**Background**

Schools and hobby clubs teach basic mechanics and circuits with small cars that pupils build themselves. We need a four-wheel-drive motor car kit: an open chassis with one DC motor that runs straight ahead until it is switched off. It has no body, steering or electronics. Pupils keep the finished car and handle it roughly.

**Goals**

- All four wheels are driven. Pupils can see the drive working, and it shows more than one way of passing on rotation.
- It reaches at least 1.2 m/s on a level floor.
- It clears a 6 mm cable cover between the wheels.
- Pupils change the cells without tools.
- It builds up with school bench tools: screwdriver, pliers, small arbor press and soldering iron.

**Constraints**

- Volume: 50,000 kits a year.
- Cost: at most USD 1.80 ex works, without cells.
- Supply: two AA cells (IEC LR6), 3 V, drawing 0.75 W at rated load.
- Size, ready to run: at most 140 mm long, 100 mm wide and 60 mm high, to fit the storage trays.
- Mass: at most 160 g with cells.
- Hand load: 30 N straight down over the middle of the cells.
- Knock: 30 N along the car, at the top of the motor's mounting.
- Turning by hand: 17 mN·m at the front axle.
- Pupils will hold the car still while it is switched on. No lead, contact or switch may then exceed its rated current.
- Use: dry, indoors, on smooth floors.

**Design reasoning**

### What the brief asks of the drive

The car weighs about 139 g with cells, or 1.36 N. With a rolling coefficient of 0.03 to 0.05 on 20 mm wheels, plus a little bearing friction, it needs 1.0 to 1.7 mN·m at the axles. A stock 130 motor with a 6 ohm winding gives, on 3 V, 5,550 rpm free, 0.59 mN·m at 0.25 A and 1.6 mN·m stalled. That is 0.75 W at rated load.

| Reduction | Result | Verdict |
|---|---|---|
| None | 1.6 mN·m stalled against 1.7 of drag | may not start |
| One stage, 10:48 | 0.59 × 4.8 × 0.9 = 2.55 mN·m rated, 6.9 stalled | chosen |
| Two such stages | 5,550 / 23 = 241 rpm, 0.5 m/s free | too slow |

At 1.7 mN·m of drag the motor turns at about 4,180 rpm, so the car runs at about 1.8 m/s. A 60-tooth gear of the same module would leave under 5 mm below it. The 48-tooth gear, 24.75 mm over its tips, leaves 7.6 mm.

### Fitting two cells and a motor into the tray

Upright cells on a deck 26 mm above the floor would reach 76 mm, over the height limit. Laid across the car they would fit between front and rear wheels, but their box, nearly 70 mm long, would overhang a 22.5 mm frame by 23 mm on each side and hide the drive to the rear axle. So the cells lie lengthways, side by side, in a 68.5 × 33 × 17.4 mm box behind the motor.

The motor lies across the car above the front axle. Its shaft is then parallel to the axle and a plain spur pair does the job. A lengthways motor would need a crown or bevel pair, which is more sensitive to position.

### Carrying drive 80 mm to the rear axle

| Option | For | Against |
|---|---|---|
| Train of idler gears | no slip | more gears and pins |
| Lengthways shaft | no slip | two right-angle gear pairs |
| Rubber belts | cheap, visible, second kind of drive | can slip |

Belts win on cost and on what they teach. Each runs on two equal pulleys. Its path is 2 × 80 + 2π × 6.4 = 200 mm and the band is 188 mm long, so a 6.5 % stretch keeps it tight without an idler. I estimate that one belt carries 3 mN·m, still to be tested. The rear wheels skid at about 0.7 N × 0.3 × 20 mm = 4 mN·m, so there is a belt on each side.

### A frame that is also the bearings

A moulded chassis needs ribs to be stiff, and separate axle bushes are more parts to make and fit. A folded steel channel, 100 × 22.5 × 11 mm, needs neither: the 2 mm axles turn in 2.2 mm holes in its walls, with a dab of grease. The cost aim settles this choice too. Strip of 0.8 mm gives a 25 g channel; 1.5 mm would add about 20 g and use up almost all the slack in the mass limit.

Each wall has ten holes at 10 mm pitch, and the axles use two. A 20.3 mm sleeve pressed on each axle between the walls leaves 0.6 mm of end float.

### Axles under a child's hand

Taken at the middle of the box, 4 mm behind that of the cells, the 30 N acts 58 mm behind the front axle, so the rear axle takes 22 N; with the car's own weight, its more loaded wheel takes 12 N. The wheel touches the floor 21.6 mm outside the wall. The stress is 12 × 21.6 / 0.785 = 330 MPa. Annealed C45 yields at around 350 MPa, which is too close, so the rods are hardened to 32 HRC.

The box sits on 2 mm foam tape, which would creep under repeated pressing. Four bridges lanced from the deck stand 1.8 mm high and take over after 0.2 mm.

### Hubs that press on without knurls

Each hub on an axle slides over most of its bore and grips on a short land of 1.94 mm (1.92 in the softer collar). With limits 0.05 mm wide on the rods and 0.064 mm on the lands, the loosest hub would be only 0.013 mm tight. A wheel would then slip at about 14 mN·m and the gear at about 15, below the 17 asked, and creep would take the gear down to about 8.

So the hardened rods are ground to 1.995 to 2.005 mm, and 2.5 to 7.5 µm of nickel brings them to 2.000 to 2.020 mm. With 1.94 mm lands within 0.02 mm, every such hub is 0.04 to 0.10 mm tight. For the gear, a mean fit of 0.07 mm gives about 55 MPa × 10 mm² × 0.15 = 83 N, or 83 mN·m at 1 mm radius. The loosest fit gives 83 × 0.04 / 0.07 = 47 mN·m, and about 14 × 0.04 / 0.013 = 43 at a wheel.

The parts also space one another. The wheel stops on the rod's end, the pulley on the wheel's hub, and the gear or collar on the pulley.

### Holding the motor in mesh

The motor's lower flat rests on the deck, which sets the shaft's height. A moulded bracket covers the motor, and two pegs in the deck place it lengthways. The gear centres are √(5² + 13.65²) = 14.54 mm. Deep teeth, 2.5 modules, tolerate the play of pegs and axle.

A 30 N knock at 17 mm height is 510 N·mm. With only the front foot screwed, its root would see 510 / 13 = 39 MPa, about what ABS bears. With both feet screwed, the pressed one takes 510 / 35 = 15 N, at most 8 mm from its root: 15 × 8 / 13 = 9 MPa there, and 15 × 5 / 7 = 11 MPa at its row of holes. Two foam pads under the roof take up the motor's height tolerance.

### Materials and processes at 50,000 a year

| Piece | Material | Process | What it asks of the shape |
|---|---|---|---|
| Channel | steel DC01, nickel plated | progressive die | one thickness, 0.8 mm inside bends |
| Bracket | ABS | injection moulding | straight pull, 0.6° draft |
| Gear, pinion, sleeves | acetal | injection moulding | short gripping lands |
| Pulleys | acetal | injection moulding, two slides | dished faces for even walls |
| Collar | HDPE | injection moulding | plain tube |
| Wheels | PP | injection moulding | open cup, tread split at its widest ring |
| Axles | steel C45, nickel plated | cropped and pointed, hardened, then ground | plain rod |
| Pads, tape | polyethylene foam | die cutting | flat outlines |

The cost aim also rules out separate rubber tyres. The PP tread is part of the wheel, and grips less.

### Bought parts and wiring

Motor, belts, M2 × 5 screws, nylon-insert nuts and a switched 2 × AA holder are stock items. The holder comes with contacts, switch and leads. The leads leave at its rear, run forward over the lid and are soldered to the motor's tags. A notch in the channel's tail gives a fingertip room at the switch. A blocked motor draws 3 V / 6 ohm = 0.5 A; the holder is rated at 1 A.

The leads are pushed aside at every change of cells, and a short in them could burn a child. The holder is therefore ordered with a resettable fuse soldered in between plus terminal and switch. The fuse holds 0.9 A, so a blocked motor doesn't trip it, and trips at 1.8 A, below the 2 A that the leads bear. At 4.5 A it must trip within 6 s. The leads, at 0.134 ohm a metre, then take up 16 J a metre, which would warm their copper by about 37 K. A weak short of 1 to 1.8 A may still overload the switch. That stays open: the holder needs a switch and contacts rated for 1.8 A, or a fuse that trips by 1 A yet holds the motor's 0.5 A.

The fuse has at most 0.22 ohm, which costs the car 2 to 4 % of its speed. It gets hot when it trips, so it hangs on its leg, 1 mm clear of the plastic. A short with fresh cells is still to be tested, for the heat in the box.

### Order of building, and service

1. The pinion comes pressed on the motor. Lay the motor on the deck, set the padded bracket over it and fit four screws and nuts.
2. Press the left wheel, pulley and gear or collar onto each axle.
3. Hold a sleeve between the walls and press the axle through.
4. Start the right pulleys, stretch on both belts, then press on the right wheels.
5. Tape down the box against the bracket's fence, and solder the leads.

For new cells, the leads are pushed aside, and the lid slides back 3 mm and lifts off. A belt can be replaced by stretching it over the wheels.

### Check against the brief

| Target | Verdict |
|---|---|
| Four driven wheels, visible drive, two kinds | met: open gear and belts |
| 1.2 m/s | met by calculation, about 1.8; 1.5 at rated torque |
| 6 mm clearance | met: 7.6 mm under the gear |
| Cells without tools | met |
| School bench tools | met; press forces to be tested |
| 50,000 a year | the processes suit it, but output isn't shown: cavities and cycle times for 4 × 50,000 = 200,000 wheels a year, and for the other parts, are to be worked out |
| USD 1.80 | not costed, so not shown: prices of all parts, packing and labour must be added up before release; served by stock motor and holder, wall holes as bearings and one-piece wheels; ground rods, closer lands and the fuse add to it |
| 3 V, 0.75 W | met at rated load |
| 140 × 100 × 60 mm | met: about 121 × 89 × 50, with leads |
| 160 g | met: about 139 g |
| 30 N hand | axles met, 330 MPa against a yield of at least 490 for hardened and tempered C45; bought box to be tested |
| 30 N knock | feet met by calculation, about 11 MPa against some 39 for ABS; the bracket's walls and roof to be tested |
| 17 mN·m by hand | met by calculation when new, even at the loosest fit: about 43 at a wheel and 47 at the gear; gear and wheels after creep to be tested |
| Held while on | current met, 0.5 A against 1 A; motor heating to be tested |

Creep will loosen the press fits. I estimate that the loosest gear keeps about half its grip, 47 × 8 / 15 = 25 mN·m. PP creeps more, and the loosest wheel must keep 17 / 43 = 40 % of its grip. Before release, tests must show that the loosest gear and wheel hold 17 mN·m after creep.

The belts slip if the rear wheels are held while the front ones are turned by hand. They were chosen for cost, and the buyer has yet to say whether this slip will do; if not, each belt must carry 17 / 2 = 8.5 mN·m.

design.py (build123d, millimetres) builds the pieces and their assembly, and ends with product, the parts list, where each made piece names the folder of its shop programs. Its other words: bodies: what moves as one, the first standing still; joins: how the copies of a body hold; joints: a tree, each at 0 in the pose drawn; holds_by: the pair that keeps a setting, or hand, or load; flexible: thin and springy; stops: copies that meet at the end of a range; couples: gears, screws, belts and cables; rolls: how it runs on the floor; cables: drawn only; order: each copy with the way it comes from, and how far; show: about six seconds of the product at work; along: threaded on before the wire is fixed; in_place: wound, tied or threaded where it sits; yearly: how many are made in a year; spec: the ratings, loads, sizes and flows of such a product; drives: what moves each axis; tolerances: datums, sizes and fits that matter, by piece. Part 1 of 2:

FILE: design.py
"""Four-wheel-drive motor car kit: a folded steel channel, one 130 motor, a spur stage, two belts and a switched 2 x AA box.

The axles lie along x, the car runs toward -y, and the gear is on the +x side.
"""
from functools import cache
from math import acos, atan2, cos, degrees, pi, radians, sin, tan

from build123d import *


DRAFT = 0.6  # degrees; the wheel has its own, and teeth, press bores and shallow faces have none
SLOPE = tan(radians(DRAFT))
LEAD_IN = 0.3
INNER_R = 0.5  # in hidden corners of the mouldings
UP = (Align.CENTER, Align.CENTER, Align.MIN)
DOWN = (Align.CENTER, Align.CENTER, Align.MAX)

# Axles: plain rods. A hub slides on over most of its bore and grips on a short land, so that it takes 40 to 90 N to press
WHEELBASE = 80
AXLE_D = 2
AXLE_L = 80
SLIP_BORE, PRESS_BORE = 2.05, 1.94
AXLE_LIMITS, LAND_LIMITS = (0, 0.02), (-0.02, 0.02)  # the rod over its nickel, and every land that grips
END_FLOAT = 0.6
SLEEVE_D, SLEEVE_MOUTH_D, SLEEVE_GUIDE, SLEEVE_GRIP = 5, 2.8, 6, 1.5  # between the walls, where it holds the axle both ways
COLLAR_D, COLLAR_BORE, COLLAR_GRIP = 5, 1.92, 2  # stands in for the gear's hub on the rear axle; soft, so a little tighter

# Channel
CHANNEL_L, CHANNEL_W, CHANNEL_H = 100, 22.5, 11
CHANNEL_T = 0.8
CHANNEL_BEND_R = 0.8
CHANNEL_CORNER_R = 1
CHANNEL_NOSE = 15  # ahead of the front axle
HOLE_PITCH, HOLE_COUNT = 10, 10
AXLE_HOLE_D = 2.2
AXLE_DROP = 6.1  # wall holes below the deck
DECK_HOLE_D = 2.4  # M2 clearance
DECK_ROWS = 10  # between the two rows
DECK_HOLE_STEPS = (0, 1, 2, 3, 5, 6, 7)  # on the walls' pitch, counted from the nose; the seats and the notch take the other places
DOWEL_HOLE_D = 2.2
SEAT_X, SEAT_Y = 6.4, (-4, 38.5)  # four bridges, lanced up from the deck, that take a hand's weight on the box
SEAT_L, SEAT_W, SEAT_H = 11, 1.6, 1.8  # a little lower than the tape
TAIL_NOTCH_W, TAIL_NOTCH_L, TAIL_NOTCH_R = 14, 4, 2  # room for the switch's knob and a fingertip

# Wheel: z runs from the open inner rim to the face
WHEEL_R, WHEEL_W = 20, 17.3
WHEEL_WALL, WHEEL_DRAFT = 1.2, 1
WHEEL_SLOPE = tan(radians(WHEEL_DRAFT))
CARCASS_R, CARCASS_TOP, CARCASS_ROUND = 19.4, 15.1, 3.6
WHEEL_PARTING = 5.8  # where the inner blocks meet the ribbed band
BAND_W = 3.8
BAND_GROOVES, GROOVE_DEPTH = 108, 0.15
LUGS, LUG_W, BLOCK_W = 18, 2.8, 3
BLOCK_RIM_R = 19.6  # the inner blocks fade toward the rim
LUG_SHOULDER = [(19.65, 14.4), (19.2, 16.3), (17.6, 17), (14.8, 15.8)]  # radius, z
BEAD_R, BEAD_TOP, RING_R, RING_TOP, BEAD_ROUND = 14.4, 16, 13.95, 16.6, 0.2  # two steps round the face
FACE_R, FACE_T = 13.4, 1.6
SPOKES, SPOKE_W = 6, 2.8
WINDOW_IN, WINDOW_OUT, WINDOW_ROUND = 5.8, 11.7, 0.8
STUD_CIRCLE_R, STUD_D = 4.1, 1.4
HEX_OUT, HEX_IN, FACE_RELIEF = 2.5, 1.8, 0.4
HUB_D = 5  # the hub reaches in to the pulley
BORE_END, BORE_GRIP, BORE_GUIDE = 13, 3, 5  # the axle stops on a shoulder
BORE_MOUTH_D, BORE_CORE_D = 3, 1.3  # ahead of the guide and beyond the shoulder
WHEEL_RIB_T, WHEEL_RIB_START = 0.9, 3

# Spur stage
MODULE, PRESSURE_ANGLE = 0.5, 20
PINION_TEETH, GEAR_TEETH = 10, 48
PINION_SHIFT, GEAR_SHIFT = 0.3, -0.5  # leaves 0.1 of backlash once the axle has risen in its holes
PINION_ADDENDUM, GEAR_ADDENDUM, TOOTH_DEPTH = 1, 1.25, 2.5  # modules; deep teeth, which run at centres from 14.35 to 14.75
TOOTH_THINNING = 0.04
PINION_W, PINION_GAP, PINION_GRIP = 5, 0.6, 2.4
GEAR_W, GEAR_SETBACK = 2, 1.2
GEAR_HUB_D, GEAR_GRIP = 5, 1.6  # the hub reaches out to the pulley

# Belt drive
PULLEY_D, PULLEY_W, PULLEY_FLANGE = 15, 3.8, 0.8
PULLEY_ROOT_D, PULLEY_ROOT_W = 11.6, 1
PULLEY_DISH_D, PULLEY_WEB, PULLEY_HUB_D = 9.4, 1.4, 4.4
PULLEY_GRIP = 1
BELT_D = 1.2
BELT_L = 188  # slack; stretched by 6.5 % it pulls 0.4 N a strand and carries 3 mN m
BELT_X = 20  # one belt on each side, this far from the car's middle

# Motor, frame 130: z along the shaft from the can's face, y toward the tags
MOTOR_D, MOTOR_FLATS, MOTOR_L = 20.4, 15.1, 25.1
CAN_L, CAN_T = 20, 0.5
FRONT_BOSS_D, FRONT_BOSS_L = 6.15, 1.6
REAR_BOSS_D, REAR_BOSS_L, REAR_BOSS_FLAT = 10, 2.3, 4
BOSS_MARK_Y, BOSS_MARK_L, BOSS_MARK_W, CAP_RELIEF = 2.9, 5.6, 1.1, 0.4
REAR_BUSH_D, REAR_BUSH_L = 3.4, 2.4
SHAFT_D, SHAFT_L, SHAFT_OUT = 2, 38, 10
SHAFT_BEARING_D = 2.05
CAP_WALL = 1.2
HOLDER_W, HOLDER_L, HOLDER_RISE, HOLDER_FOOT, HOLDER_DIMPLE_D = 8.6, 3.6, 1.5, 5, 2.2
BRUSH_Z, BRUSH_W, BRUSH_T = -22.3, 2.4, 0.2
BRUSH_PRELOAD = 0.04  # each leaf is sprung this far against the commutator
TAG_REACH, TAG_RISE = 8, 1.6
MAGNET_R, MAGNET_L, MAGNET_H = 6.9, 12, 11
CLIP_D = 0.6
CORE_Z, CORE_D, CORE_L, CORE_HUB_D = -10, 13, 8, 4.4
POLES, POLE_W, SHOE_T, SLOT_OPENING = 3, 1.8, 0.9, 1.6
COIL_IN, COIL_OUT, COIL_T = 2.4, 4.9, 1.1
COMMUTATOR_D, COMMUTATOR_L, RISER_D = 4, 6, 6

# Motor bracket
BRACKET_W, BRACKET_L, BRACKET_H = 27, 24, 17
BRACKET_WALL, POCKET_H = 1.65, 15.5
FEET_L, FOOT_T = 40, 1.7
FOOT_HOLE_X = (-6.5, -1.5, 3.5, 8.5)
FOOT_HOLE_Y = 15
FOOT_HOLE_D, FOOT_SEAT_D, FOOT_SEAT_DEPTH = 2.2, 3.7, 0.5
ROOF_OPENING_L = 20
ROOF_WINDOW_X, ROOF_WINDOW_W = 3.4, 4.8
TAG_NOTCH_W = 4.9
BOSS_SLOT_W = 10.5
PAD_L, PAD_W, PAD_T, PAD_CORNER_R = 10, 5, 1, 0.5  # two foam pads under the roof press the motor onto the deck with about 8 N
PAD_PITCH, PAD_SQUEEZE, PAD_PLAY = 12, 0.3, 0.2
DOWEL_D, DOWEL_L, DOWEL_Y = 2.05, 1.5, 11.6  # two moulded pegs enter the deck and fix the gears' centres
FENCE_L, FENCE_T, FENCE_H = 14, 1.2, 5.5  # on the rear foot; the box is set against it
SCREW_D, SCREW_PITCH, SCREW_L, SCREW_HEAD_D, SCREW_HEAD_H = 2, 0.4, 5, 3.5, 1.3  # JIS B 1111 M2 pan head
NUT_AF, NUT_HEX_H, NUT_H, NUT_COLLAR_D = 4, 1.6, 2.2, 3.6  # ISO 10511 M2, nylon insert

# Battery box, bought complete with contacts, switch and leads: origin in the middle of its underside, latch toward -y
BOX_L, BOX_W, BOX_H = 68.5, 33, 17.4
BOX_X = -2
BOX_CORNER_R, TRAY_EDGE_R, LID_EDGE_R = 2.4, 2.2, 1.5
BOX_LAP = 1  # over the bracket's rear foot
SEAM = 12.5
FLOOR_T, FLOOR_R, LID_T = 1.1, 0.8, 1.2  # leaves the lid 0.6 to bow over the thickest cells
FRONT_WALL, SIDE_WALL, REAR_WALL = 2.2, 1.9, 1.5
SKIRT_T, LIP_H, LID_PLAY = 0.9, 1.8, 0.2
BAY_L = 55.7  # front wall to partition
PARTITION_T, PARTITION_H = 1.3, 11.5
DIVIDER_T, DIVIDER_H = 1.1, 5.5
KEEPER_T, KEEPER_H, KEEPER_LAP = 1.2, 8, 1.1  # slotted ribs round the contacts' edges
KEEPER_PLAY, KEEPER_GRIP = 0.1, 2.8  # the foot of each slot is narrow, and takes the spurs
POST_D, POST_H, POST_PILOT_D, POST_PILOT_L = 3.8, 14.7, 1.7, 5  # for an M2 lid screw, which the kit leaves out
POST_CORE_D, POST_CORE_L = 2, 6  # the post is cored from below
LID_HOLE_D, LID_SEAT_D, LID_SEAT_DEPTH, LID_SEAT_CHAMFER, LID_BOSS_D = 2.2, 4.2, 1.4, 0.6, 6.4
LATCH_W, LATCH_T, BARB_L, BARB_H, BARB_LAND = 8, 0.9, 0.8, 0.5, 0.1
LATCH_ROOT, LATCH_ROOT_W = 2, 5  # narrow, so that it dips between the cells
LATCH_WINDOW_W, LATCH_WINDOW_H = 9.2, 2.2
LID_TRAVEL = 3  # back until latch and tongue are free
TONGUE_NECK, TONGUE_FOOT, TONGUE_NECK_H, TONGUE_H = 3.8, 6.4, 2.2, 4  # a tee whose square shoulders hold the lid's tail down
GRIP_Y, GRIP_PITCH, GRIP_LENGTHS, GRIP_W, GRIP_H = -21.5, 2.5, (8, 7, 6, 5), 0.7, 0.3
LID_RING_AT, LID_RING_D, LID_RING_DEPTH = (-8, -24.5), 8.4, 0.1
EXIT_X, EXIT_W, EXIT_H = 7.5, 1.2, 3.4  # a slot that pinches both leads, one over the other, as their strain relief
TAPE_L, TAPE_W, TAPE_T, TAPE_CORNER_R = 30, 19, 2, 1  # between the deck's front and rear seats

# Cells and contacts
CELL_D, CELL_L, CELL_CAP_D, CELL_CAP_H = 14.3, 50.3, 5.1, 1.2  # IEC LR6 (AA)
CELL_X = 7.35
PLATE_T = 0.4
PLATE_H = 12
BRIDGE_W, BRIDGE_VALLEY_W, BRIDGE_VALLEY_H = 28.6, 7, 9
TERMINAL_W, TERMINAL_TAG_W, TERMINAL_H, TERMINAL_EYE_D = 10.4, 3, 14.4, 1.5
DIMPLE_D, DIMPLE_H = 3, 0.8
SPUR_AT, SPUR_L, SPUR_H = 2.2, 1.2, 0.3  # a barb on each edge, which bites into the tray
SPIGOT_D, SPIGOT_WALL, SPIGOT_FLARE_D = 4.1, 0.2, 5.4  # drawn collar, clinched over a spring's first turn
SPRING_D, SPRING_TIP_D, SPRING_WIRE = 6.5, 4.5, 0.5

# The box's slide switch
SWITCH_L, SWITCH_W, SWITCH_H = 11, 5.6, 5
SWITCH_EARS, SWITCH_EAR_T, SWITCH_HOLES, SWITCH_HOLE_D = 19.5, 0.5, 15, 2
SWITCH_PIN_PITCH, SWITCH_PIN_L = 3, 3
SLIDER_W, SLIDER_PLAY = 4.2, 0.1  # the knob's foot runs behind the frame
KNOB_W, KNOB_L, KNOB_SUNK, SWITCH_TRAVEL = 3, 4.5, 2, 3
PEG_D, PEG_HEAD_D, PEG_HEAD_H = 1.8, 3.2, 0.9  # heat-staked over the switch's ears

# Wiring
LEAD_D = 1.5  # over the insulation
LINK_D = 0.5  # bare wire from plus terminal to fuse, and on to the switch

# Resettable fuse: a coated disc that hangs from the plus terminal, clear of the plastic, since it gets hot when it trips
FUSE_D, FUSE_T, FUSE_PITCH = 7.4, 3, 5.1
FUSE_DROP, FUSE_STAGGER = 6, 1  # disc below the terminal's eye; each leg off the disc's middle plane
SOLDER_D, SOLDER_T = 2.4, 0.4

# Places inside the box
BAY_FRONT = FRONT_WALL - BOX_L / 2
BAY_REAR = BAY_FRONT + BAY_L
POST_Y = BAY_REAR
CELL_Z = FLOOR_T + CELL_D / 2
SWITCH_Y = (BAY_REAR + PARTITION_T + BOX_L / 2 - REAR_WALL) / 2
SPRING_FITTED = BAY_L - 2 * PLATE_T - DIMPLE_H - CELL_L
LID_UNDER = BOX_H - LID_T
EYE_H = TERMINAL_H - TERMINAL_TAG_W / 2
PIN_Z, EYE_Z = FLOOR_T + SWITCH_H + SWITCH_PIN_L, FLOOR_T + EYE_H

# Places in the car
AXLE_Z = WHEEL_R
FRONT_Y, REAR_Y = -WHEELBASE / 2, WHEELBASE / 2
DECK_Z = AXLE_Z + AXLE_DROP
CHANNEL_Y = FRONT_Y - CHANNEL_NOSE + CHANNEL_L / 2
WHEEL_X = AXLE_L / 2 - BORE_END
CORNERS = [(side, y) for y in (FRONT_Y, REAR_Y) for side in (-1, 1)]
WHEEL_TURNS = (35, 50, 55, 0)
BRACKET_X = DECK_ROWS / 2 - FOOT_HOLE_X[-1]
MOTOR_Y, MOTOR_Z = FRONT_Y - HOLE_PITCH + FOOT_HOLE_Y, DECK_Z + MOTOR_FLATS / 2
SCREWS = [(side * DECK_ROWS / 2, MOTOR_Y + row * FOOT_HOLE_Y) for row in (-1, 1) for side in (-1, 1)]
MOTOR_X = BRACKET_X + BRACKET_W / 2
MESH_ANGLE = degrees(atan2(MOTOR_Z - AXLE_Z, MOTOR_Y - FRONT_Y))
PINION_X = MOTOR_X + FRONT_BOSS_L + PINION_GAP
BOX_Y, BOX_Z = MOTOR_Y + FEET_L / 2 - BOX_LAP + BOX_L / 2, DECK_Z + TAPE_T
TAPE_Y = CHANNEL_Y + sum(SEAT_Y) / 2
RATIO = GEAR_TEETH / PINION_TEETH
BELT_R = (PULLEY_ROOT_D + BELT_D) / 2
DECK_HOLES = [(side * DECK_ROWS / 2, (k - (HOLE_COUNT - 1) / 2) * HOLE_PITCH) for k in DECK_HOLE_STEPS for side in (-1, 1)]  # on the channel
DOWELS = [(0, MOTOR_Y - CHANNEL_Y + row * DOWEL_Y) for row in (-1, 1)]  # on the channel
SEATS = [(side * SEAT_X, y) for y in SEAT_Y for side in (-1, 1)]  # on the channel
PADS = [ROOF_WINDOW_X + side * PAD_PITCH / 2 for side in (-1, 1)]  # on the bracket
PAD_TOP = MOTOR_FLATS + PAD_T - PAD_SQUEEZE

# The stack on an axle: a wheel stops on the axle's end, its pulley on the wheel's hub, and gear or collar on the pulley
SLEEVE_L = CHANNEL_W - 2 * CHANNEL_T - END_FLOAT
GEAR_X = CHANNEL_W / 2 + END_FLOAT / 2
GEAR_HUB_L = COLLAR_L = BELT_X - PULLEY_W / 2 - GEAR_X
HUB_START = BELT_X + PULLEY_W / 2 - WHEEL_X


def polar(r, angle):
    return r * cos(angle), r * sin(angle)


def rounded(corners):
    """A face from corners (x, y) or (x, y, radius)."""
    with BuildSketch() as face:
        Polygon(*[c[:2] for c in corners], align=None)
        for x, y, radius in (c for c in corners if len(c) == 3):
            fillet(face.vertices().sort_by_distance((x, y, 0))[0], radius)
    return face.sketch


def drafted(width, length, x, y, z0, z1, corner=0, draft=DRAFT):
    """A block that stands on z0 and narrows toward z1 by the mould's draft."""
    with BuildPart() as block:
        with BuildSketch(Plane.XY.offset(z0)):
            with Locations((x, y)):
                RectangleRounded(width, length, corner) if corner else Rectangle(width, length)
        extrude(amount=z1 - z0, taper=draft)
    return block.part


def turned(corners):
    """A solid of revolution about z from corners (radius, z) or (radius, z, rounding)."""
    with BuildPart() as solid:
        with BuildSketch(Plane.XZ):
            add(rounded(corners))
        revolve(axis=Axis.Z)
    return solid.part


def pressed_bore(z0, z1, grip, d=PRESS_BORE):
    """The room of a hub's bore: a lead-in at each end, a slip fit from z0, and the land that grips at z1."""
    slip, land, end = SLIP_BORE / 2, d / 2, z1 - LEAD_IN
    return turned([(0, z0), (slip + LEAD_IN, z0), (slip, z0 + LEAD_IN), (slip, end - grip - LEAD_IN), (land, end - grip), (land, end),
                   (land + LEAD_IN, z1), (0, z1)])


# ---------------------------------------------------------------- chassis

def make_channel():
    """Origin in the middle of the deck's top; open side down."""
    with BuildPart() as channel:
        with BuildSketch(Plane.XZ) as section:
            Rectangle(CHANNEL_W, CHANNEL_H, align=(Align.CENTER, Align.MAX))
            fillet(section.vertices().group_by(Axis.Y)[-1], CHANNEL_BEND_R + CHANNEL_T)
            with Locations((0, -CHANNEL_T - CHANNEL_H / 2)):
                RectangleRounded(CHANNEL_W - 2 * CHANNEL_T, CHANNEL_H, CHANNEL_BEND_R, mode=Mode.SUBTRACT)
            with Locations((0, -CHANNEL_H)):
                Rectangle(CHANNEL_W - 2 * CHANNEL_T, 2 * CHANNEL_BEND_R, mode=Mode.SUBTRACT)
        extrude(amount=CHANNEL_L / 2, both=True)
        fillet(channel.edges().filter_by(Axis.X).group_by(Axis.Z)[0], CHANNEL_CORNER_R)
        with BuildSketch(Plane.YZ):
            with Locations((0, -AXLE_DROP)):
                with GridLocations(HOLE_PITCH, 0, HOLE_COUNT, 1):
                    Circle(AXLE_HOLE_D / 2)
        extrude(amount=CHANNEL_W, both=True, mode=Mode.SUBTRACT)
        with BuildSketch():
            with Locations(*DECK_HOLES):
                Circle(DECK_HOLE_D / 2)
            with Locations(*DOWELS):
                Circle(DOWEL_HOLE_D / 2)
            with Locations((0, CHANNEL_L / 2)):
                RectangleRounded(TAIL_NOTCH_W, 2 * TAIL_NOTCH_L, TAIL_NOTCH_R)
        extrude(amount=-CHANNEL_T, mode=Mode.SUBTRACT)
        for x, y in SEATS:
            for drop, mode in ((0, Mode.ADD), (CHANNEL_T, Mode.SUBTRACT)):
                with BuildSketch(Plane.YZ.offset(x)):
                    with Locations((y, -drop)):
                        Trapezoid(SEAT_L, SEAT_H, 45, align=(Align.CENTER, Align.MIN))
                extrude(amount=SEAT_W / 2, both=True, mode=mode)
    return channel.part


def bracket_room():
    """The motor's pocket, open toward the gear, with the pads' seats in its roof, and the slot for the cap's boss."""
    with BuildPart() as room:
        add(drafted(BRACKET_W, BRACKET_L - 2 * BRACKET_WALL, BRACKET_WALL, 0, 0, POCKET_H))
        with BuildSketch(Plane.XY.offset(POCKET_H)):
            with Locations(*[(x, 0) for x in PADS]):
                RectangleRounded(PAD_W + 2 * PAD_PLAY, PAD_L + 2 * PAD_PLAY, PAD_CORNER_R)
        extrude(amount=PAD_TOP - POCKET_H)
        add(drafted(3 * BRACKET_WALL, BOSS_SLOT_W, (BRACKET_WALL - BRACKET_W) / 2, 0, 0, BRACKET_H))
    return room.part


def make_bracket():
    """Origin on the deck, under the middle of the roof."""
    notch_x = BRACKET_WALL + POCKET_H * SLOPE + (TAG_NOTCH_W - BRACKET_W) / 2
    with BuildPart() as bracket:
        add(drafted(BRACKET_W, BRACKET_L, 0, 0, 0, BRACKET_H))
        add(drafted(BRACKET_W, FEET_L, 0, 0, 0, FOOT_T, corner=0.5))
        add(drafted(FENCE_L, FENCE_T, -BRACKET_X, FEET_L / 2 - BOX_LAP - FENCE_T / 2, FOOT_T, FENCE_H, corner=0.3))
        with Locations(*[(-BRACKET_X, row * DOWEL_Y) for row in (-1, 1)]):
            Cylinder(DOWEL_D / 2, DOWEL_L, align=DOWN)
        chamfer(bracket.edges().group_by(Axis.Z)[0], LEAD_IN)
        add(bracket_room(), mode=Mode.SUBTRACT)
        with BuildSketch(Plane.XY.offset(POCKET_H)):
            with Locations((ROOF_WINDOW_X, 0)):
                Rectangle(ROOF_WINDOW_W, ROOF_OPENING_L)
            with Locations((notch_x, 0)):  # the brush holder stands in this notch and keeps the motor in
                Rectangle(TAG_NOTCH_W, ROOF_OPENING_L)
        extrude(amount=BRACKET_H, mode=Mode.SUBTRACT)
        with Locations(*[(x, y, FOOT_T) for x in FOOT_HOLE_X for y in (-FOOT_HOLE_Y, FOOT_HOLE_Y)]):
            CounterBoreHole(FOOT_HOLE_D / 2, FOOT_SEAT_D / 2, FOOT_SEAT_DEPTH, FOOT_T)
    return bracket.part


def make_motor_pad():
    """As cut; the motor squeezes it."""
    with BuildPart() as pad:
        with BuildSketch():
            RectangleRounded(PAD_W, PAD_L, PAD_CORNER_R)
        extrude(amount=PAD_T)
    return pad.part


def make_screw():
    with BuildPart() as screw:
        Cylinder(SCREW_HEAD_D / 2, SCREW_HEAD_H, align=UP)
        fillet(screw.edges().group_by(Axis.Z)[-1], 0.7)
        Cylinder(SCREW_D / 2, SCREW_L, align=DOWN)
        chamfer(screw.edges().group_by(Axis.Z)[0], 0.25)
        for plane in (Plane.XZ, Plane.YZ):  # cross recess PH1
            with BuildSketch(plane):
                Polygon((-1.1, SCREW_HEAD_H), (-0.4, 0.2), (0.4, 0.2), (1.1, SCREW_HEAD_H), align=None)
            extrude(amount=0.25, both=True, mode=Mode.SUBTRACT)
    return screw.part


def make_nut():
    with BuildPart() as nut:
        with BuildSketch():
            RegularPolygon(NUT_AF / 2, 6, major_radius=False)
        extrude(amount=NUT_HEX_H)
        Cylinder(NUT_COLLAR_D / 2, NUT_H, align=UP)
        Hole(SCREW_D / 2)
    return nut.part


# ---------------------------------------------------------------- running gear

def make_axle():
    with BuildPart() as axle:
        Cylinder(AXLE_D / 2, AXLE_L)
        chamfer(axle.edges().filter_by(GeomType.CIRCLE), LEAD_IN)
    return axle.part


def make_axle_sleeve():
    """Alike at both ends: a funnel leads the axle into a guide, and on to the land in the middle."""
    end, slip, land, mouth = SLEEVE_L / 2, SLIP_BORE / 2, PRESS_BORE / 2, SLEEVE_MOUTH_D / 2
    with BuildPart() as sleeve:
        with BuildSketch(Plane.XZ):
            add(rounded([(land, 0), (SLEEVE_D / 2, 0), (SLEEVE_D / 2 - end * SLOPE, end, LEAD_IN), (mouth + LEAD_IN, end), (mouth, end - LEAD_IN),
                         (slip, SLEEVE_GUIDE / 2), (slip, SLEEVE_GRIP / 2 + LEAD_IN), (land, SLEEVE_GRIP / 2)]))
            mirror(about=Plane.XZ)
        revolve(axis=Axis.Z)
    return sleeve.part


def make_collar():
    with BuildPart() as collar:
        with BuildSketch():
            Circle(COLLAR_D / 2)
        extrude(amount=COLLAR_L, taper=DRAFT)
        add(pressed_bore(0, COLLAR_L, COLLAR_GRIP, COLLAR_BORE), mode=Mode.SUBTRACT)
    return collar.part


def tooth_outline(teeth, shift, addendum):
    """Involute teeth with round roots; the first points along +x."""
    alpha, pitch_r, step = radians(PRESSURE_ANGLE), MODULE * teeth / 2, 2 * pi / teeth
    base_r, tip_r = pitch_r * cos(alpha), pitch_r + MODULE * (addendum + shift)
    root_r = tip_r - MODULE * TOOTH_DEPTH
    thickness = MODULE * (pi / 2 + 2 * shift * tan(alpha)) - TOOTH_THINNING
    start_r = max(base_r, root_r + 0.3 * MODULE)
    radii = [start_r + (tip_r - start_r) * f for f in (0, 0.15, 0.4, 0.7, 1)]
    flank = [(r, thickness / 2 / pitch_r + tan(alpha) - alpha - tan(acos(base_r / r)) + acos(base_r / r)) for r in radii]
    with BuildSketch() as outline:
        with BuildLine():
            for middle in (k * step for k in range(teeth)):
                rising = [polar(r, middle - half) for r, half in flank]
                falling = [polar(r, middle + half) for r, half in reversed(flank)]
                Spline(*rising)
                ThreePointArc(rising[-1], polar(tip_r, middle), falling[0])
                Spline(*falling)
                ThreePointArc(falling[-1], polar(root_r, middle + step / 2), polar(start_r, middle + step - flank[0][1]))
        make_face()
    return outline.sketch


def make_pinion():
    with BuildPart() as pinion:
        extrude(tooth_outline(PINION_TEETH, PINION_SHIFT, PINION_ADDENDUM), amount=PINION_W)
        add(pressed_bore(0, PINION_W, PINION_GRIP), mode=Mode.SUBTRACT)
    return pinion.part


def make_axle_gear():
    """z = 0 is the end of the hub that runs against the channel."""
    with BuildPart() as gear:
        with BuildSketch(Plane.XY.offset(GEAR_SETBACK)):
            add(tooth_outline(GEAR_TEETH, GEAR_SHIFT, GEAR_ADDENDUM))
        extrude(amount=GEAR_W)
        with BuildSketch(Plane.XY.offset(GEAR_SETBACK)) as hub:
            Circle(GEAR_HUB_D / 2)
        extrude(hub.sketch, amount=GEAR_HUB_L - GEAR_SETBACK, taper=DRAFT)
        extrude(hub.sketch, amount=-GEAR_SETBACK, taper=DRAFT)
        roots = gear.edges().filter_by(GeomType.CIRCLE).filter_by_position(Axis.Z, GEAR_SETBACK, GEAR_SETBACK + GEAR_W).filter_by(lambda e: e.is_closed)
        fillet(roots, INNER_R)
        add(pressed_bore(0, GEAR_HUB_L, GEAR_GRIP), mode=Mode.SUBTRACT)
    return gear.part


def make_pulley():
    """Origin in the middle of the groove; both faces are dished."""
    side, web, rim, root = PULLEY_W / 2, PULLEY_WEB / 2, PULLEY_D / 2, PULLEY_ROOT_D / 2
    with BuildPart() as pulley:
        with BuildSketch(Plane.XZ):
            add(rounded([(0, 0), (root, 0), (root, PULLEY_ROOT_W / 2, INNER_R), (rim, side - PULLEY_FLANGE), (rim, side, 0.3),
                         (PULLEY_DISH_D / 2 + 0.9, side), (PULLEY_DISH_D / 2, web, INNER_R), (PULLEY_HUB_D / 2 + 0.1, web, INNER_R),
                         (PULLEY_HUB_D / 2, side), (0, side)]))
            mirror(about=Plane.XZ)
        revolve(axis=Axis.Z)
        add(pressed_bore(-side, side, PULLEY_GRIP), mode=Mode.SUBTRACT)
    return pulley.part


def make_belt():
    """Round rubber band as stretched over two pulleys that lie along x."""
    with BuildPart() as belt:
        with BuildLine() as path:
            Line((-WHEELBASE / 2, BELT_R), (WHEELBASE / 2, BELT_R))
            CenterArc((WHEELBASE / 2, 0), BELT_R, 90, -180)
            Line((WHEELBASE / 2, -BELT_R), (-WHEELBASE / 2, -BELT_R))
            CenterArc((-WHEELBASE / 2, 0), BELT_R, 270, -180)
        with BuildSketch(Plane.YZ.offset(-WHEELBASE / 2)):
            with Locations((BELT_R, 0)):
                Circle(BELT_D / 2)
        sweep(path=path.wire())
    return belt.part


def tread_block(profile, width, z0, z1):
    """One lug or block on +x: a slice of the turned profile."""
    with BuildPart() as block:
        add(turned(profile))
        add(drafted(WHEEL_R, width, WHEEL_R, 0, z0, z1, draft=WHEEL_DRAFT), mode=Mode.INTERSECT)
    return block.part


def wheel_room(grown=0.0):
    """The hollow of the cup, which opens toward z = 0."""
    r, top = CARCASS_R - WHEEL_WALL + grown, CARCASS_TOP - WHEEL_WALL + grown
    return turned([(0, 0), (r, 0), (r - top * WHEEL_SLOPE, top, CARCASS_ROUND - WHEEL_WALL + grown), (FACE_R + grown, top),
                   (FACE_R - WHEEL_WALL + grown, WHEEL_W - FACE_T + grown), (0, WHEEL_W - FACE_T + grown)])


@cache
def make_wheel():
    """One moulding: cup, three bands of tread, spoked face, ribs and blind hub. A spoke lies on +x."""
    band_top, ceiling, sunk = WHEEL_PARTING + BAND_W, WHEEL_W - FACE_T, CARCASS_R - WHEEL_WALL / 2
    band_r = WHEEL_R - BAND_W * WHEEL_SLOPE
    lug = tread_block([(BEAD_R - 0.5, band_top), (band_r - GROOVE_DEPTH - 0.03, band_top), *LUG_SHOULDER, (BEAD_R - 0.5, LUG_SHOULDER[-1][1])], LUG_W, band_top, WHEEL_W)
    block = tread_block([(sunk, 0), (BLOCK_RIM_R, 0), (WHEEL_R, WHEEL_PARTING), (sunk, WHEEL_PARTING)], BLOCK_W, WHEEL_PARTING, 0)
    with BuildPart() as groove:  # a vee that leans with the band's draft
        with BuildSketch(Plane((WHEEL_R, 0, WHEEL_PARTING - 0.05), x_dir=(1, 0, WHEEL_SLOPE), z_dir=(-WHEEL_SLOPE, 0, 1))):
            Polygon((-GROOVE_DEPTH, 0), (GROOVE_DEPTH, -2 * GROOVE_DEPTH), (GROOVE_DEPTH, 2 * GROOVE_DEPTH), align=None)
        extrude(amount=BAND_W + 0.1)
    with BuildPart() as band:
        add(turned([(sunk, WHEEL_PARTING), (WHEEL_R, WHEEL_PARTING), (band_r, band_top), (sunk, band_top)]))
        with PolarLocations(0, BAND_GROOVES, 180 / BAND_GROOVES):
            add(groove.part, mode=Mode.SUBTRACT)
    with BuildPart() as hollow:
        add(wheel_room())
        with PolarLocations(0, SPOKES // 2):
            add(drafted(2 * WHEEL_R, WHEEL_RIB_T + 2 * (WHEEL_W - WHEEL_RIB_START) * WHEEL_SLOPE, 0, 0, WHEEL_W, WHEEL_RIB_START, draft=WHEEL_DRAFT), mode=Mode.SUBTRACT)
    with BuildSketch(Plane.XY.offset(WHEEL_W)) as windows:
        Circle(WINDOW_OUT)
        RegularPolygon(WINDOW_IN, SPOKES, major_radius=False, mode=Mode.SUBTRACT)
        with PolarLocations(0, SPOKES // 2):
            Rectangle(2 * FACE_R, SPOKE_W, mode=Mode.SUBTRACT)
        fillet(windows.vertices(), WINDOW_ROUND)
    with BuildPart() as wheel:
        add(turned([(0, 0), (CARCASS_R - WHEEL_PARTING * WHEEL_SLOPE, 0), (CARCASS_R, WHEEL_PARTING),
                    (CARCASS_R - (CARCASS_TOP - WHEEL_PARTING) * WHEEL_SLOPE, CARCASS_TOP, CARCASS_ROUND), (BEAD_R, CARCASS_TOP),
                    (BEAD_R - 0.05, BEAD_TOP, BEAD_ROUND), (RING_R, BEAD_TOP), (RING_R - 0.05, RING_TOP, BEAD_ROUND), (FACE_R + 0.05, RING_TOP),
                    (FACE_R, WHEEL_W), (0, WHEEL_W)]))
        add(band.part)
        with PolarLocations(0, LUGS, 180 / LUGS):
            add(lug)
        with PolarLocations(0, LUGS):
            add(block)
        add(hollow.part, mode=Mode.SUBTRACT)
        with BuildSketch(Plane.XY.offset(HUB_START)):
            Circle(HUB_D / 2)
        extrude(amount=ceiling - HUB_START, taper=-WHEEL_DRAFT)
        extrude(windows.sketch, amount=-FACE_T, mode=Mode.SUBTRACT)
        with BuildSketch(Plane.XY.offset(WHEEL_W)):  # mock studs and hub nut
            RegularPolygon(HEX_OUT, 6)
            RegularPolygon(HEX_IN, 6, mode=Mode.SUBTRACT)
            with PolarLocations(STUD_CIRCLE_R, SPOKES, 180 / SPOKES):
                Circle(STUD_D / 2)
        extrude(amount=-FACE_RELIEF, mode=Mode.SUBTRACT)
        mouth, slip, land, core = BORE_MOUTH_D / 2, SLIP_BORE / 2, PRESS_BORE / 2, BORE_CORE_D / 2
        grip_z = BORE_END - BORE_GRIP
        guide_z = grip_z - BORE_GUIDE
        add(turned([(0, HUB_START), (mouth + LEAD_IN, HUB_START), (mouth, HUB_START + LEAD_IN), (mouth - 0.1, guide_z - 1), (slip, guide_z),
                    (slip, grip_z - LEAD_IN), (land, grip_z), (land, BORE_END), (core, BORE_END), (core - 0.05, ceiling), (0, ceiling)]), mode=Mode.SUBTRACT)
    return wheel.part


# ---------------------------------------------------------------- motor, bought as one unit

def motor_section(inset, z):
    with BuildSketch(Plane.XY.offset(z)) as section:
        Circle(MOTOR_D / 2 - inset)
        Rectangle(MOTOR_D, MOTOR_FLATS - 2 * inset, mode=Mode.INTERSECT)
    return section.sketch


def make_motor_can():
    with BuildPart() as can:
        extrude(motor_section(0, 0), amount=-CAN_L)
        fillet(can.faces().sort_by(Axis.Z)[-1].edges(), 0.8)
        extrude(motor_section(CAN_T, -CAN_T), amount=-CAN_L, mode=Mode.SUBTRACT)
        Cylinder(FRONT_BOSS_D / 2, FRONT_BOSS_L, align=UP)
        Cylinder(FRONT_BOSS_D / 2 - CAN_T, 2 * FRONT_BOSS_L, mode=Mode.SUBTRACT)
    return can.part


def make_motor_bush():
    with BuildPart() as bush:
        with BuildSketch(Plane.XY.offset(-CAN_T)):
            Circle(FRONT_BOSS_D / 2 - CAN_T)
            Circle(SHAFT_BEARING_D / 2, mode=Mode.SUBTRACT)
        extrude(amount=FRONT_BOSS_L + CAN_T)
    return bush.part


def make_motor_magnet():
    with BuildPart() as magnet:
        with BuildSketch(Plane.XY.offset(CORE_Z)):
            Circle(MOTOR_D / 2 - CAN_T)
            Circle(MAGNET_R, mode=Mode.SUBTRACT)
            Rectangle(MOTOR_D, MAGNET_H, align=(Align.MIN, Align.CENTER), mode=Mode.INTERSECT)
        extrude(amount=MAGNET_L / 2, both=True)
    return magnet.part


def make_magnet_clip():
    """A wire U that lies on the magnets' upper edges."""
    leg, bow = MAGNET_R - 1.5, CORE_Z - MAGNET_L / 2
    with BuildPart() as clip:
        with BuildLine(Plane.XZ.offset(-(MAGNET_H + CLIP_D) / 2)) as path:
            FilletPolyline((-leg, bow + MAGNET_L), (-leg, bow - 2), (leg, bow - 2), (leg, bow + MAGNET_L), radius=1.5)
        with BuildSketch(Plane(path.line @ 0, z_dir=path.line % 0)):
            Circle(CLIP_D / 2)
        sweep()
    return clip.part


def make_motor_cap():
    with BuildPart() as cap:
        extrude(motor_section(0, -CAN_L), amount=CAN_L - MOTOR_L)
        fillet(cap.faces().sort_by(Axis.Z)[0].edges(), 0.4)
        with BuildSketch(Plane.XY.offset(-MOTOR_L)):
            Circle(REAR_BOSS_D / 2)
            with Locations((0, -REAR_BOSS_FLAT)):
                Rectangle(REAR_BOSS_D, REAR_BOSS_D, align=(Align.CENTER, Align.MAX), mode=Mode.SUBTRACT)
        extrude(amount=-REAR_BOSS_L)
        fillet(cap.faces().sort_by(Axis.Z)[0].edges(), 0.4)
        extrude(motor_section(CAP_WALL, -CAN_L), amount=CAN_L + CAP_WALL - MOTOR_L, mode=Mode.SUBTRACT)
        with Locations((0, MOTOR_FLATS / 2, BRUSH_Z)):  # seat of the brush holder
            Box(HOLDER_W + 2 * BRUSH_T, 2 * (MOTOR_FLATS / 2 - HOLDER_FOOT), HOLDER_L, mode=Mode.SUBTRACT)
        with Locations(Plane(origin=(0, 0, -MOTOR_L - REAR_BOSS_L), z_dir=(0, 0, -1))):
            CounterBoreHole(SHAFT_BEARING_D / 2, REAR_BUSH_D / 2, CAP_RELIEF + REAR_BUSH_L, REAR_BOSS_L + CAP_WALL)
        with BuildSketch(Plane.XY.offset(-MOTOR_L - REAR_BOSS_L)):
            with Locations((0, BOSS_MARK_Y)):
                RectangleRounded(BOSS_MARK_L, BOSS_MARK_W, CAP_RELIEF)
        extrude(amount=CAP_RELIEF, mode=Mode.SUBTRACT)
    return cap.part


def make_motor_rear_bush():
    with BuildPart() as bush:
        with BuildSketch(Plane.XY.offset(CAP_RELIEF - MOTOR_L - REAR_BOSS_L)):
            Circle(REAR_BUSH_D / 2)
            Circle(SHAFT_BEARING_D / 2, mode=Mode.SUBTRACT)
        extrude(amount=REAR_BUSH_L)
    return bush.part


def make_brush_holder():
    with BuildPart() as holder:
        with Locations((0, HOLDER_FOOT, BRUSH_Z)):
            Box(HOLDER_W, MOTOR_FLATS / 2 + HOLDER_RISE - HOLDER_FOOT, HOLDER_L, align=(Align.CENTER, Align.MIN, Align.CENTER))
        fillet(holder.edges().group_by(Axis.Y)[-1], 0.3)
        with BuildSketch(holder.faces().sort_by(Axis.Y)[-1]):
            Circle(HOLDER_DIMPLE_D / 2)
        extrude(amount=-CAP_RELIEF, mode=Mode.SUBTRACT)
    return holder.part


def make_brush():
    """A copper leaf from the commutator up past the holder, ending in the solder tag."""
    touch, side, top = COMMUTATOR_D / 2 - BRUSH_PRELOAD, HOLDER_W / 2, MOTOR_FLATS / 2
    with BuildPart() as brush:
        with BuildSketch():
            Polygon((touch, -1.5), (touch + BRUSH_T, -1.5), (touch + BRUSH_T, 1), (side + BRUSH_T, HOLDER_FOOT - 0.6), (side + BRUSH_T, top + 0.2),
                    (TAG_REACH, top + TAG_RISE), (TAG_REACH, top + TAG_RISE + BRUSH_T), (side, top + 0.2 + BRUSH_T), (side, HOLDER_FOOT - 0.5), (touch, 1.1), align=None)
        extrude(amount=BRUSH_W / 2, both=True)
        with Locations(Location((TAG_REACH - 1, top, 0), (90, 0, 0))):
            Cylinder(0.5, 4 * TAG_RISE, mode=Mode.SUBTRACT)
    return brush.part


def make_motor_shaft():
    with BuildPart() as shaft:
        with Locations((0, 0, SHAFT_OUT)):
            Cylinder(SHAFT_D / 2, SHAFT_L, align=DOWN)
        chamfer(shaft.edges().filter_by(GeomType.CIRCLE), LEAD_IN)
    return shaft.part


def make_armature():
    """The three-pole stack, with the spacer that takes the thrust against the bush."""
    with BuildPart() as core:
        with BuildSketch(Plane.XY.offset(CORE_Z)):
            Circle(CORE_D / 2)
            Circle(CORE_D / 2 - SHOE_T, mode=Mode.SUBTRACT)
            with PolarLocations(CORE_D / 2, POLES, 180 / POLES):
                Rectangle(3 * SHOE_T, SLOT_OPENING, mode=Mode.SUBTRACT)
            with PolarLocations(0, POLES):
                Rectangle((CORE_D - SHOE_T) / 2, POLE_W, align=(Align.MIN, Align.CENTER))
            Circle(CORE_HUB_D / 2)
        extrude(amount=CORE_L / 2, both=True)
        with Locations((0, 0, CORE_Z)):
            Cylinder(COMMUTATOR_D / 2, -CORE_Z - CAN_T - 0.15, align=UP)
        Hole(SHAFT_D / 2, MOTOR_L)
    return core.part


def make_coil():
    with BuildPart() as coil:
        with BuildSketch(Plane.YZ.offset(COIL_IN)):
            with Locations((0, CORE_Z)):
                RectangleRounded(POLE_W + 2 * COIL_T, CORE_L + 4 * COIL_T, 1.5 * COIL_T)
                Rectangle(POLE_W, CORE_L, mode=Mode.SUBTRACT)
        extrude(amount=COIL_OUT - COIL_IN)
    return coil.part


def make_commutator():
    end = CAP_WALL - MOTOR_L + 0.15
    with BuildPart() as commutator:
        with Locations((0, 0, end)):
            Cylinder(COMMUTATOR_D / 2, COMMUTATOR_L, align=UP)
            with PolarLocations(COMMUTATOR_D / 2, POLES):
                Box(0.6, 0.3, COMMUTATOR_L, align=UP, mode=Mode.SUBTRACT)
        with Locations((0, 0, end + COMMUTATOR_L)):
            Cylinder(RISER_D / 2, 1, align=UP)
        Hole(SHAFT_D / 2, MOTOR_L)
    return commutator.part


# ---------------------------------------------------------------- battery box, bought as one unit

def box_skin():
    """Tray and lid as one body, widest at their seam."""
    with BuildPart() as skin:
        add(drafted(BOX_W, BOX_L, 0, 0, SEAM, 0, BOX_CORNER_R))
        add(drafted(BOX_W, BOX_L, 0, 0, SEAM, BOX_H, BOX_CORNER_R))
        fillet(skin.faces().sort_by(Axis.Z)[0].edges(), TRAY_EDGE_R)
        fillet(skin.faces().sort_by(Axis.Z)[-1].edges(), LID_EDGE_R)
    return skin.part


def tray_room():
    """The tray's hollow from its floor up, before any rib stands in it."""
    flare = 2 * (BOX_H - FLOOR_T) * SLOPE
    with BuildPart() as room:
        add(drafted(BOX_W - 2 * SIDE_WALL + flare, BOX_L - FRONT_WALL - REAR_WALL + flare, 0, (FRONT_WALL - REAR_WALL) / 2, BOX_H, FLOOR_T))
        fillet(room.faces().sort_by(Axis.Z)[0].edges().sort_by(Axis.Y)[1:], FLOOR_R)
    return room.part


def tongue(play):
    """The outline of the lid's tongue, on the inner face of the rear wall."""
    with BuildSketch(Plane.XZ.offset(REAR_WALL - BOX_L / 2)) as outline:
        with Locations((0, SEAM)):
            Rectangle(TONGUE_NECK + 2 * play, TONGUE_H, align=(Align.CENTER, Align.MAX))
        with Locations((0, SEAM - (TONGUE_NECK_H + TONGUE_H) / 2)):
            Rectangle(TONGUE_FOOT + 2 * play, TONGUE_H - TONGUE_NECK_H + 2 * play)
    return outline.sketch


def lead_notch():
    return drafted(EXIT_W, 3 * REAR_WALL, EXIT_X, BOX_L / 2 - REAR_WALL, SEAM, SEAM - EXIT_H)


def latch_window():
    """The opening in the tray's front wall, and the recess above it in which the barb catches."""
    with BuildPart() as window:
        with Locations((0, -BOX_L / 2, LID_UNDER)):
            Box(LATCH_WINDOW_W, FRONT_WALL, LATCH_WINDOW_H, align=(Align.CENTER, Align.MIN, Align.MAX))
            Box(LATCH_WINDOW_W, BARB_L + LID_PLAY, LID_T, align=(Align.CENTER, Align.MIN, Align.MIN))
    return window.part


def switch_peg():
    with BuildPart() as peg:
        Cylinder(PEG_D / 2, SWITCH_EAR_T, align=UP)
        with Locations((0, 0, SWITCH_EAR_T)):
            Cylinder(PEG_HEAD_D / 2, PEG_HEAD_H, align=UP)
        chamfer(peg.edges().group_by(Axis.Z)[-1], LEAD_IN)
    return peg.part


def make_tray():
    inner = BOX_W / 2 - SIDE_WALL
    lip_w, lip_l = BOX_W - 2 * (SKIRT_T + LID_PLAY), BOX_L - FRONT_WALL - 2 * REAR_WALL
    with BuildPart() as tray:
        add(box_skin())
        with Locations((0, BAY_FRONT, SEAM)):  # the lid takes the rest
            Box(2 * BOX_W, BOX_L, BOX_H, align=(Align.CENTER, Align.MIN, Align.MIN), mode=Mode.SUBTRACT)
        add(drafted(lip_w, lip_l + 0.5, 0, BAY_FRONT + lip_l / 2 - 0.25, SEAM, SEAM + LIP_H))
        add(tray_room(), mode=Mode.SUBTRACT)
        add(drafted(2 * inner + 1, PARTITION_T, 0, BAY_REAR + PARTITION_T / 2, FLOOR_T, PARTITION_H))
        divider_front = BAY_FRONT + PLATE_T
        add(drafted(DIVIDER_T, POST_Y - divider_front, 0, (POST_Y + divider_front) / 2, FLOOR_T, DIVIDER_H))
        front_y, rear_y, keeper_t = BAY_FRONT + PLATE_T / 2, BAY_REAR - PLATE_T / 2, 2 * KEEPER_T + PLATE_T
        for y, edge in ((front_y, BRIDGE_W / 2), (rear_y, CELL_X + TERMINAL_W / 2)):  # keepers along the side walls
            span = inner + 0.5 - edge + KEEPER_LAP
            for side in (-1, 1):
                add(drafted(span, keeper_t, side * (inner + 0.5 - span / 2), y, FLOOR_T, KEEPER_H))
        add(drafted(2 * (CELL_X - TERMINAL_W / 2 + KEEPER_LAP), keeper_t, 0, rear_y, FLOOR_T, KEEPER_H))
        front_slot, rear_slot = front_y + KEEPER_PLAY / 2, rear_y - KEEPER_PLAY / 2  # each plate lies on its wall
        for x, y, width in ((0, front_slot, BRIDGE_W), (-CELL_X, rear_slot, TERMINAL_W), (CELL_X, rear_slot, TERMINAL_W)):
            with Locations((x, y, FLOOR_T)):
                Box(width + KEEPER_PLAY, PLATE_T + KEEPER_PLAY, KEEPER_GRIP, align=UP, mode=Mode.SUBTRACT)
            add(drafted(width + 2 * SPUR_H, PLATE_T + 2 * KEEPER_PLAY, x, y, KEEPER_H, FLOOR_T + KEEPER_GRIP), mode=Mode.SUBTRACT)
        with BuildSketch(Plane.XY.offset(FLOOR_T)):
            with Locations((0, POST_Y)):
                Circle(POST_D / 2 + 0.1)
        extrude(amount=POST_H - FLOOR_T, taper=DRAFT)
        with BuildSketch(Plane.XY.offset(POST_H)):
            with Locations((0, POST_Y)):
                Circle(POST_PILOT_D / 2)
        extrude(amount=-POST_PILOT_L, taper=DRAFT, mode=Mode.SUBTRACT)
        with BuildSketch():
            with Locations((0, POST_Y)):
                Circle(POST_CORE_D / 2)
        extrude(amount=POST_CORE_L, taper=DRAFT, mode=Mode.SUBTRACT)
        with Locations((0, SWITCH_Y, FLOOR_T)):
            with GridLocations(SWITCH_HOLES, 0, 2, 1):
                add(switch_peg())
            Box(KNOB_W + SWITCH_TRAVEL + 1, KNOB_W + 1, FLOOR_T, align=DOWN, mode=Mode.SUBTRACT)
        add(latch_window(), mode=Mode.SUBTRACT)
        extrude(tongue(LID_PLAY), amount=-REAR_WALL, mode=Mode.SUBTRACT)
        add(lead_notch(), mode=Mode.SUBTRACT)
    return tray.part


def lid_room():
    """The hollow under the lid, open at the front."""
    with BuildPart() as room:
        add(drafted(BOX_W - 2 * SKIRT_T, BOX_L + 4, 0, -2 - REAR_WALL, SEAM, LID_UNDER, BOX_CORNER_R - SKIRT_T))
        fillet(room.faces().sort_by(Axis.Z)[-1].edges(), INNER_R)
    return room.part

def make_lid():
    """In the tray's coordinates. Pressed on its grip ribs, it lets the barb go and slides back."""
    tip, catch, top = -BOX_L / 2, BARB_L - BOX_L / 2, LID_UNDER - LID_PLAY
    front = BAY_FRONT + LID_PLAY
    with BuildPart() as lid:
        add(box_skin())
        with Locations((0, front, SEAM)):
            Box(2 * BOX_W, BOX_L, BOX_H, align=(Align.CENTER, Align.MIN, Align.MIN), mode=Mode.INTERSECT)
        add(lid_room(), mode=Mode.SUBTRACT)
        extrude(tongue(0), amount=-REAR_WALL)
        with BuildSketch(Plane.YZ):  # latch with a ramp ahead of its barb
            Polygon((tip, top - LATCH_T), (front, top - LATCH_T), (front, top), (catch, top), (catch, LID_UNDER + BARB_H),
                    (catch - BARB_LAND, LID_UNDER + BARB_H), (tip, top - BARB_LAND), align=None)
        extrude(amount=LATCH_W / 2, both=True)
        with BuildSketch(Plane.YZ):
            Polygon((front, top - LATCH_T), (front + LATCH_ROOT, top - LATCH_T), (front + LATCH_ROOT + LATCH_T, LID_UNDER), (front, LID_UNDER), align=None)
        extrude(amount=LATCH_ROOT_W / 2, both=True)
        with BuildSketch(Plane.XY.offset(LID_UNDER)):
            with Locations((0, POST_Y)):
                Circle(LID_BOSS_D / 2)
        extrude(amount=POST_H + LID_PLAY - LID_UNDER, taper=DRAFT)
        with Locations((0, POST_Y, BOX_H)):
            CounterBoreHole(LID_HOLE_D / 2, LID_SEAT_D / 2, LID_SEAT_DEPTH, BOX_H - POST_H)
            Cone(LID_SEAT_D / 2, LID_SEAT_D / 2 + LID_SEAT_CHAMFER, LID_SEAT_CHAMFER, align=DOWN, mode=Mode.SUBTRACT)
        with BuildSketch(Plane.XY.offset(BOX_H)):
            for k, length in enumerate(GRIP_LENGTHS):
                with Locations((0, GRIP_Y + k * GRIP_PITCH)):
                    SlotOverall(length, GRIP_W)
        extrude(amount=GRIP_H)
        with Locations((*LID_RING_AT, BOX_H)):
            Cylinder(LID_RING_D / 2, LID_RING_DEPTH, align=DOWN, mode=Mode.SUBTRACT)
    return lid.part


def spurred_edge(half):
    """The foot of a contact's right edge, with a barb that ramps in and holds against a pull."""
    return [(half, 0, 0.5), (half, SPUR_AT - SPUR_L), (half + SPUR_H, SPUR_AT), (half, SPUR_AT + SPUR_H / 2)]


def bridge_outline():
    half, valley = BRIDGE_W / 2, BRIDGE_VALLEY_W / 2
    right = [*spurred_edge(half), (half, PLATE_H, 4), (valley + 1, PLATE_H, 3), (valley - 2, BRIDGE_VALLEY_H, 2)]
    return right + [(-x, *rest) for x, *rest in reversed(right)]


def terminal_outline():
    half, tag, shoulder = TERMINAL_W / 2, TERMINAL_TAG_W / 2, PLATE_H - 0.5
    right = [*spurred_edge(half), (half, shoulder, 1.5), (tag, shoulder, 0.5), (tag, TERMINAL_H, 1)]
    return right + [(-x, *rest) for x, *rest in reversed(right)]


def contact_plate(outline, dimple_x=None, spigot_x=None, eye=False):
    """A contact lying flat, its lower edge on the x axis and the cell's side toward +z."""
    with BuildPart() as plate:
        extrude(rounded(outline), amount=PLATE_T, dir=(0, 0, 1))
        if dimple_x is not None:
            with Locations((dimple_x, CELL_D / 2, PLATE_T)):
                Cone(DIMPLE_D / 2 + DIMPLE_H, DIMPLE_D / 2, DIMPLE_H, align=UP)
            with Locations((dimple_x, CELL_D / 2, 0)):
                Cone(DIMPLE_D / 2 + DIMPLE_H, DIMPLE_D / 2, DIMPLE_H, align=UP, mode=Mode.SUBTRACT)
        if spigot_x is not None:
            with Locations((spigot_x, CELL_D / 2, PLATE_T)):
                Cylinder(SPIGOT_D / 2 + SPIGOT_WALL, SPRING_WIRE, align=UP)
                with Locations((0, 0, SPRING_WIRE)):
                    Cylinder(SPIGOT_FLARE_D / 2, SPIGOT_WALL, align=UP)
                Hole(SPIGOT_D / 2)
        if eye:
            with Locations((0, EYE_H)):
                Hole(TERMINAL_EYE_D / 2)
    return plate.part


def make_bridge_contact():
    return contact_plate(bridge_outline(), dimple_x=-CELL_X, spigot_x=CELL_X)


def make_plus_terminal():
    return contact_plate(terminal_outline(), dimple_x=0, eye=True)


def make_minus_terminal():
    return contact_plate(terminal_outline(), spigot_x=0, eye=True)


def make_cell_spring():
    """Its first turn is wound in, and lies under the collar's flare."""
    eye, base, tip = SPIGOT_D / 2 + SPIGOT_WALL, SPRING_D / 2, SPRING_TIP_D / 2
    with BuildPart() as spring:
        with BuildSketch(Plane.XZ):
            Polygon((eye, 0), (base, 0), (base, 2 * SPRING_WIRE), (tip, SPRING_FITTED), (tip - SPRING_WIRE, SPRING_FITTED),
                    (base - SPRING_WIRE, 2 * SPRING_WIRE), (base - SPRING_WIRE, SPRING_WIRE), (eye, SPRING_WIRE), align=None)
        revolve(axis=Axis.Z)
    return spring.part


def make_cell():
    with BuildPart() as cell:
        Cylinder(CELL_D / 2, CELL_L - CELL_CAP_H, align=UP)
        fillet(cell.edges().filter_by(GeomType.CIRCLE), 0.5)
        Cylinder(CELL_CAP_D / 2, CELL_L, align=UP)
    return cell.part


def make_switch():
    """Its frame lies on z = 0, the pins point up and the knob down."""
    with BuildPart() as switch:
        with BuildSketch():
            RectangleRounded(SWITCH_EARS, SWITCH_W, 1)
            with GridLocations(SWITCH_HOLES, 0, 2, 1):
                Circle(SWITCH_HOLE_D / 2, mode=Mode.SUBTRACT)
        extrude(amount=SWITCH_EAR_T)
        Box(SWITCH_L, SWITCH_W, SWITCH_H, align=UP)
        Box(KNOB_W + SWITCH_TRAVEL, KNOB_W + 2 * SLIDER_PLAY, SWITCH_EAR_T, align=UP, mode=Mode.SUBTRACT)
        with Locations((0, 0, SWITCH_EAR_T)):
            Box(KNOB_W + SWITCH_TRAVEL, SLIDER_W + 2 * SLIDER_PLAY, KNOB_SUNK + SLIDER_PLAY - SWITCH_EAR_T, align=UP, mode=Mode.SUBTRACT)
        with Locations((0, 0, SWITCH_H)):
            with GridLocations(SWITCH_PIN_PITCH, 0, 3, 1):
                Box(0.4, 1.5, SWITCH_PIN_L, align=UP)
    return switch.part


def make_switch_knob():
    with BuildPart() as knob:
        with Locations((0, 0, KNOB_SUNK)):
            Box(KNOB_W, KNOB_W, KNOB_L + KNOB_SUNK, align=DOWN)
            Box(KNOB_W, SLIDER_W, KNOB_SUNK - SWITCH_EAR_T, align=DOWN)
        chamfer(knob.edges().group_by(Axis.Z)[0], LEAD_IN)
    return knob.part


def make_fuse():
    """Origin in the plus terminal's eye, on the rear face, where one leg is soldered; the link takes the place of the other."""
    half, middle = LINK_D / 2, SWITCH_Y - BAY_REAR
    leg = middle - FUSE_STAGGER
    with BuildPart() as fuse:
        with Locations(Location((-FUSE_PITCH / 2, middle, -FUSE_DROP), (90, 0, 0))):
            Cylinder(FUSE_D / 2, FUSE_T)
        fillet(fuse.edges().filter_by(GeomType.CIRCLE), 0.8)
        with BuildSketch(Plane.XZ):
            Circle(SOLDER_D / 2)
        extrude(amount=-SOLDER_T)
        with BuildSketch(Plane.YZ):
            add(rounded([(0, -half), (leg - half, -half, half), (leg - half, -FUSE_DROP), (leg + half, -FUSE_DROP), (leg + half, half, 3 * half), (0, half)]))
        extrude(amount=half, both=True)
    return fuse.part


def make_foam_tape():
    with BuildPart() as tape:
        with BuildSketch():
            RectangleRounded(TAPE_W, TAPE_L, TAPE_CORNER_R)
        extrude(amount=TAPE_T)
    return tape.part


# ---------------------------------------------------------------- assembly

def across(x, y, z, turn=0, side=1):
    """A place whose own z points along the axles, toward that side."""
    return Plane((x, y, z), x_dir=(0, 1, 0), z_dir=(side, 0, 0)).location * Rotation(0, 0, turn)


def in_box(x, y, z):
    return [BOX_X + x, BOX_Y + y, BOX_Z + z]


def facing(x, y, z, way):
    """A place in the box whose own y is up and whose z points along the cells, rearward for way = 1."""
    return Plane(in_box(x, y, z), x_dir=(-way, 0, 0), z_dir=(0, way, 0)).location


if __name__ == "__main__":
    motor, box = across(MOTOR_X, MOTOR_Y, MOTOR_Z), Location(in_box(0, 0, 0))
    wheel, pulley, belt, axle, sleeve = make_wheel(), make_pulley(), make_belt(), make_axle(), make_axle_sleeve()
    screw, nut, cell, spring = make_screw(), make_nut(), make_cell(), make_cell_spring()
    magnet, coil, brush, pad = make_motor_magnet(), make_coil(), make_brush(), make_motor_pad()
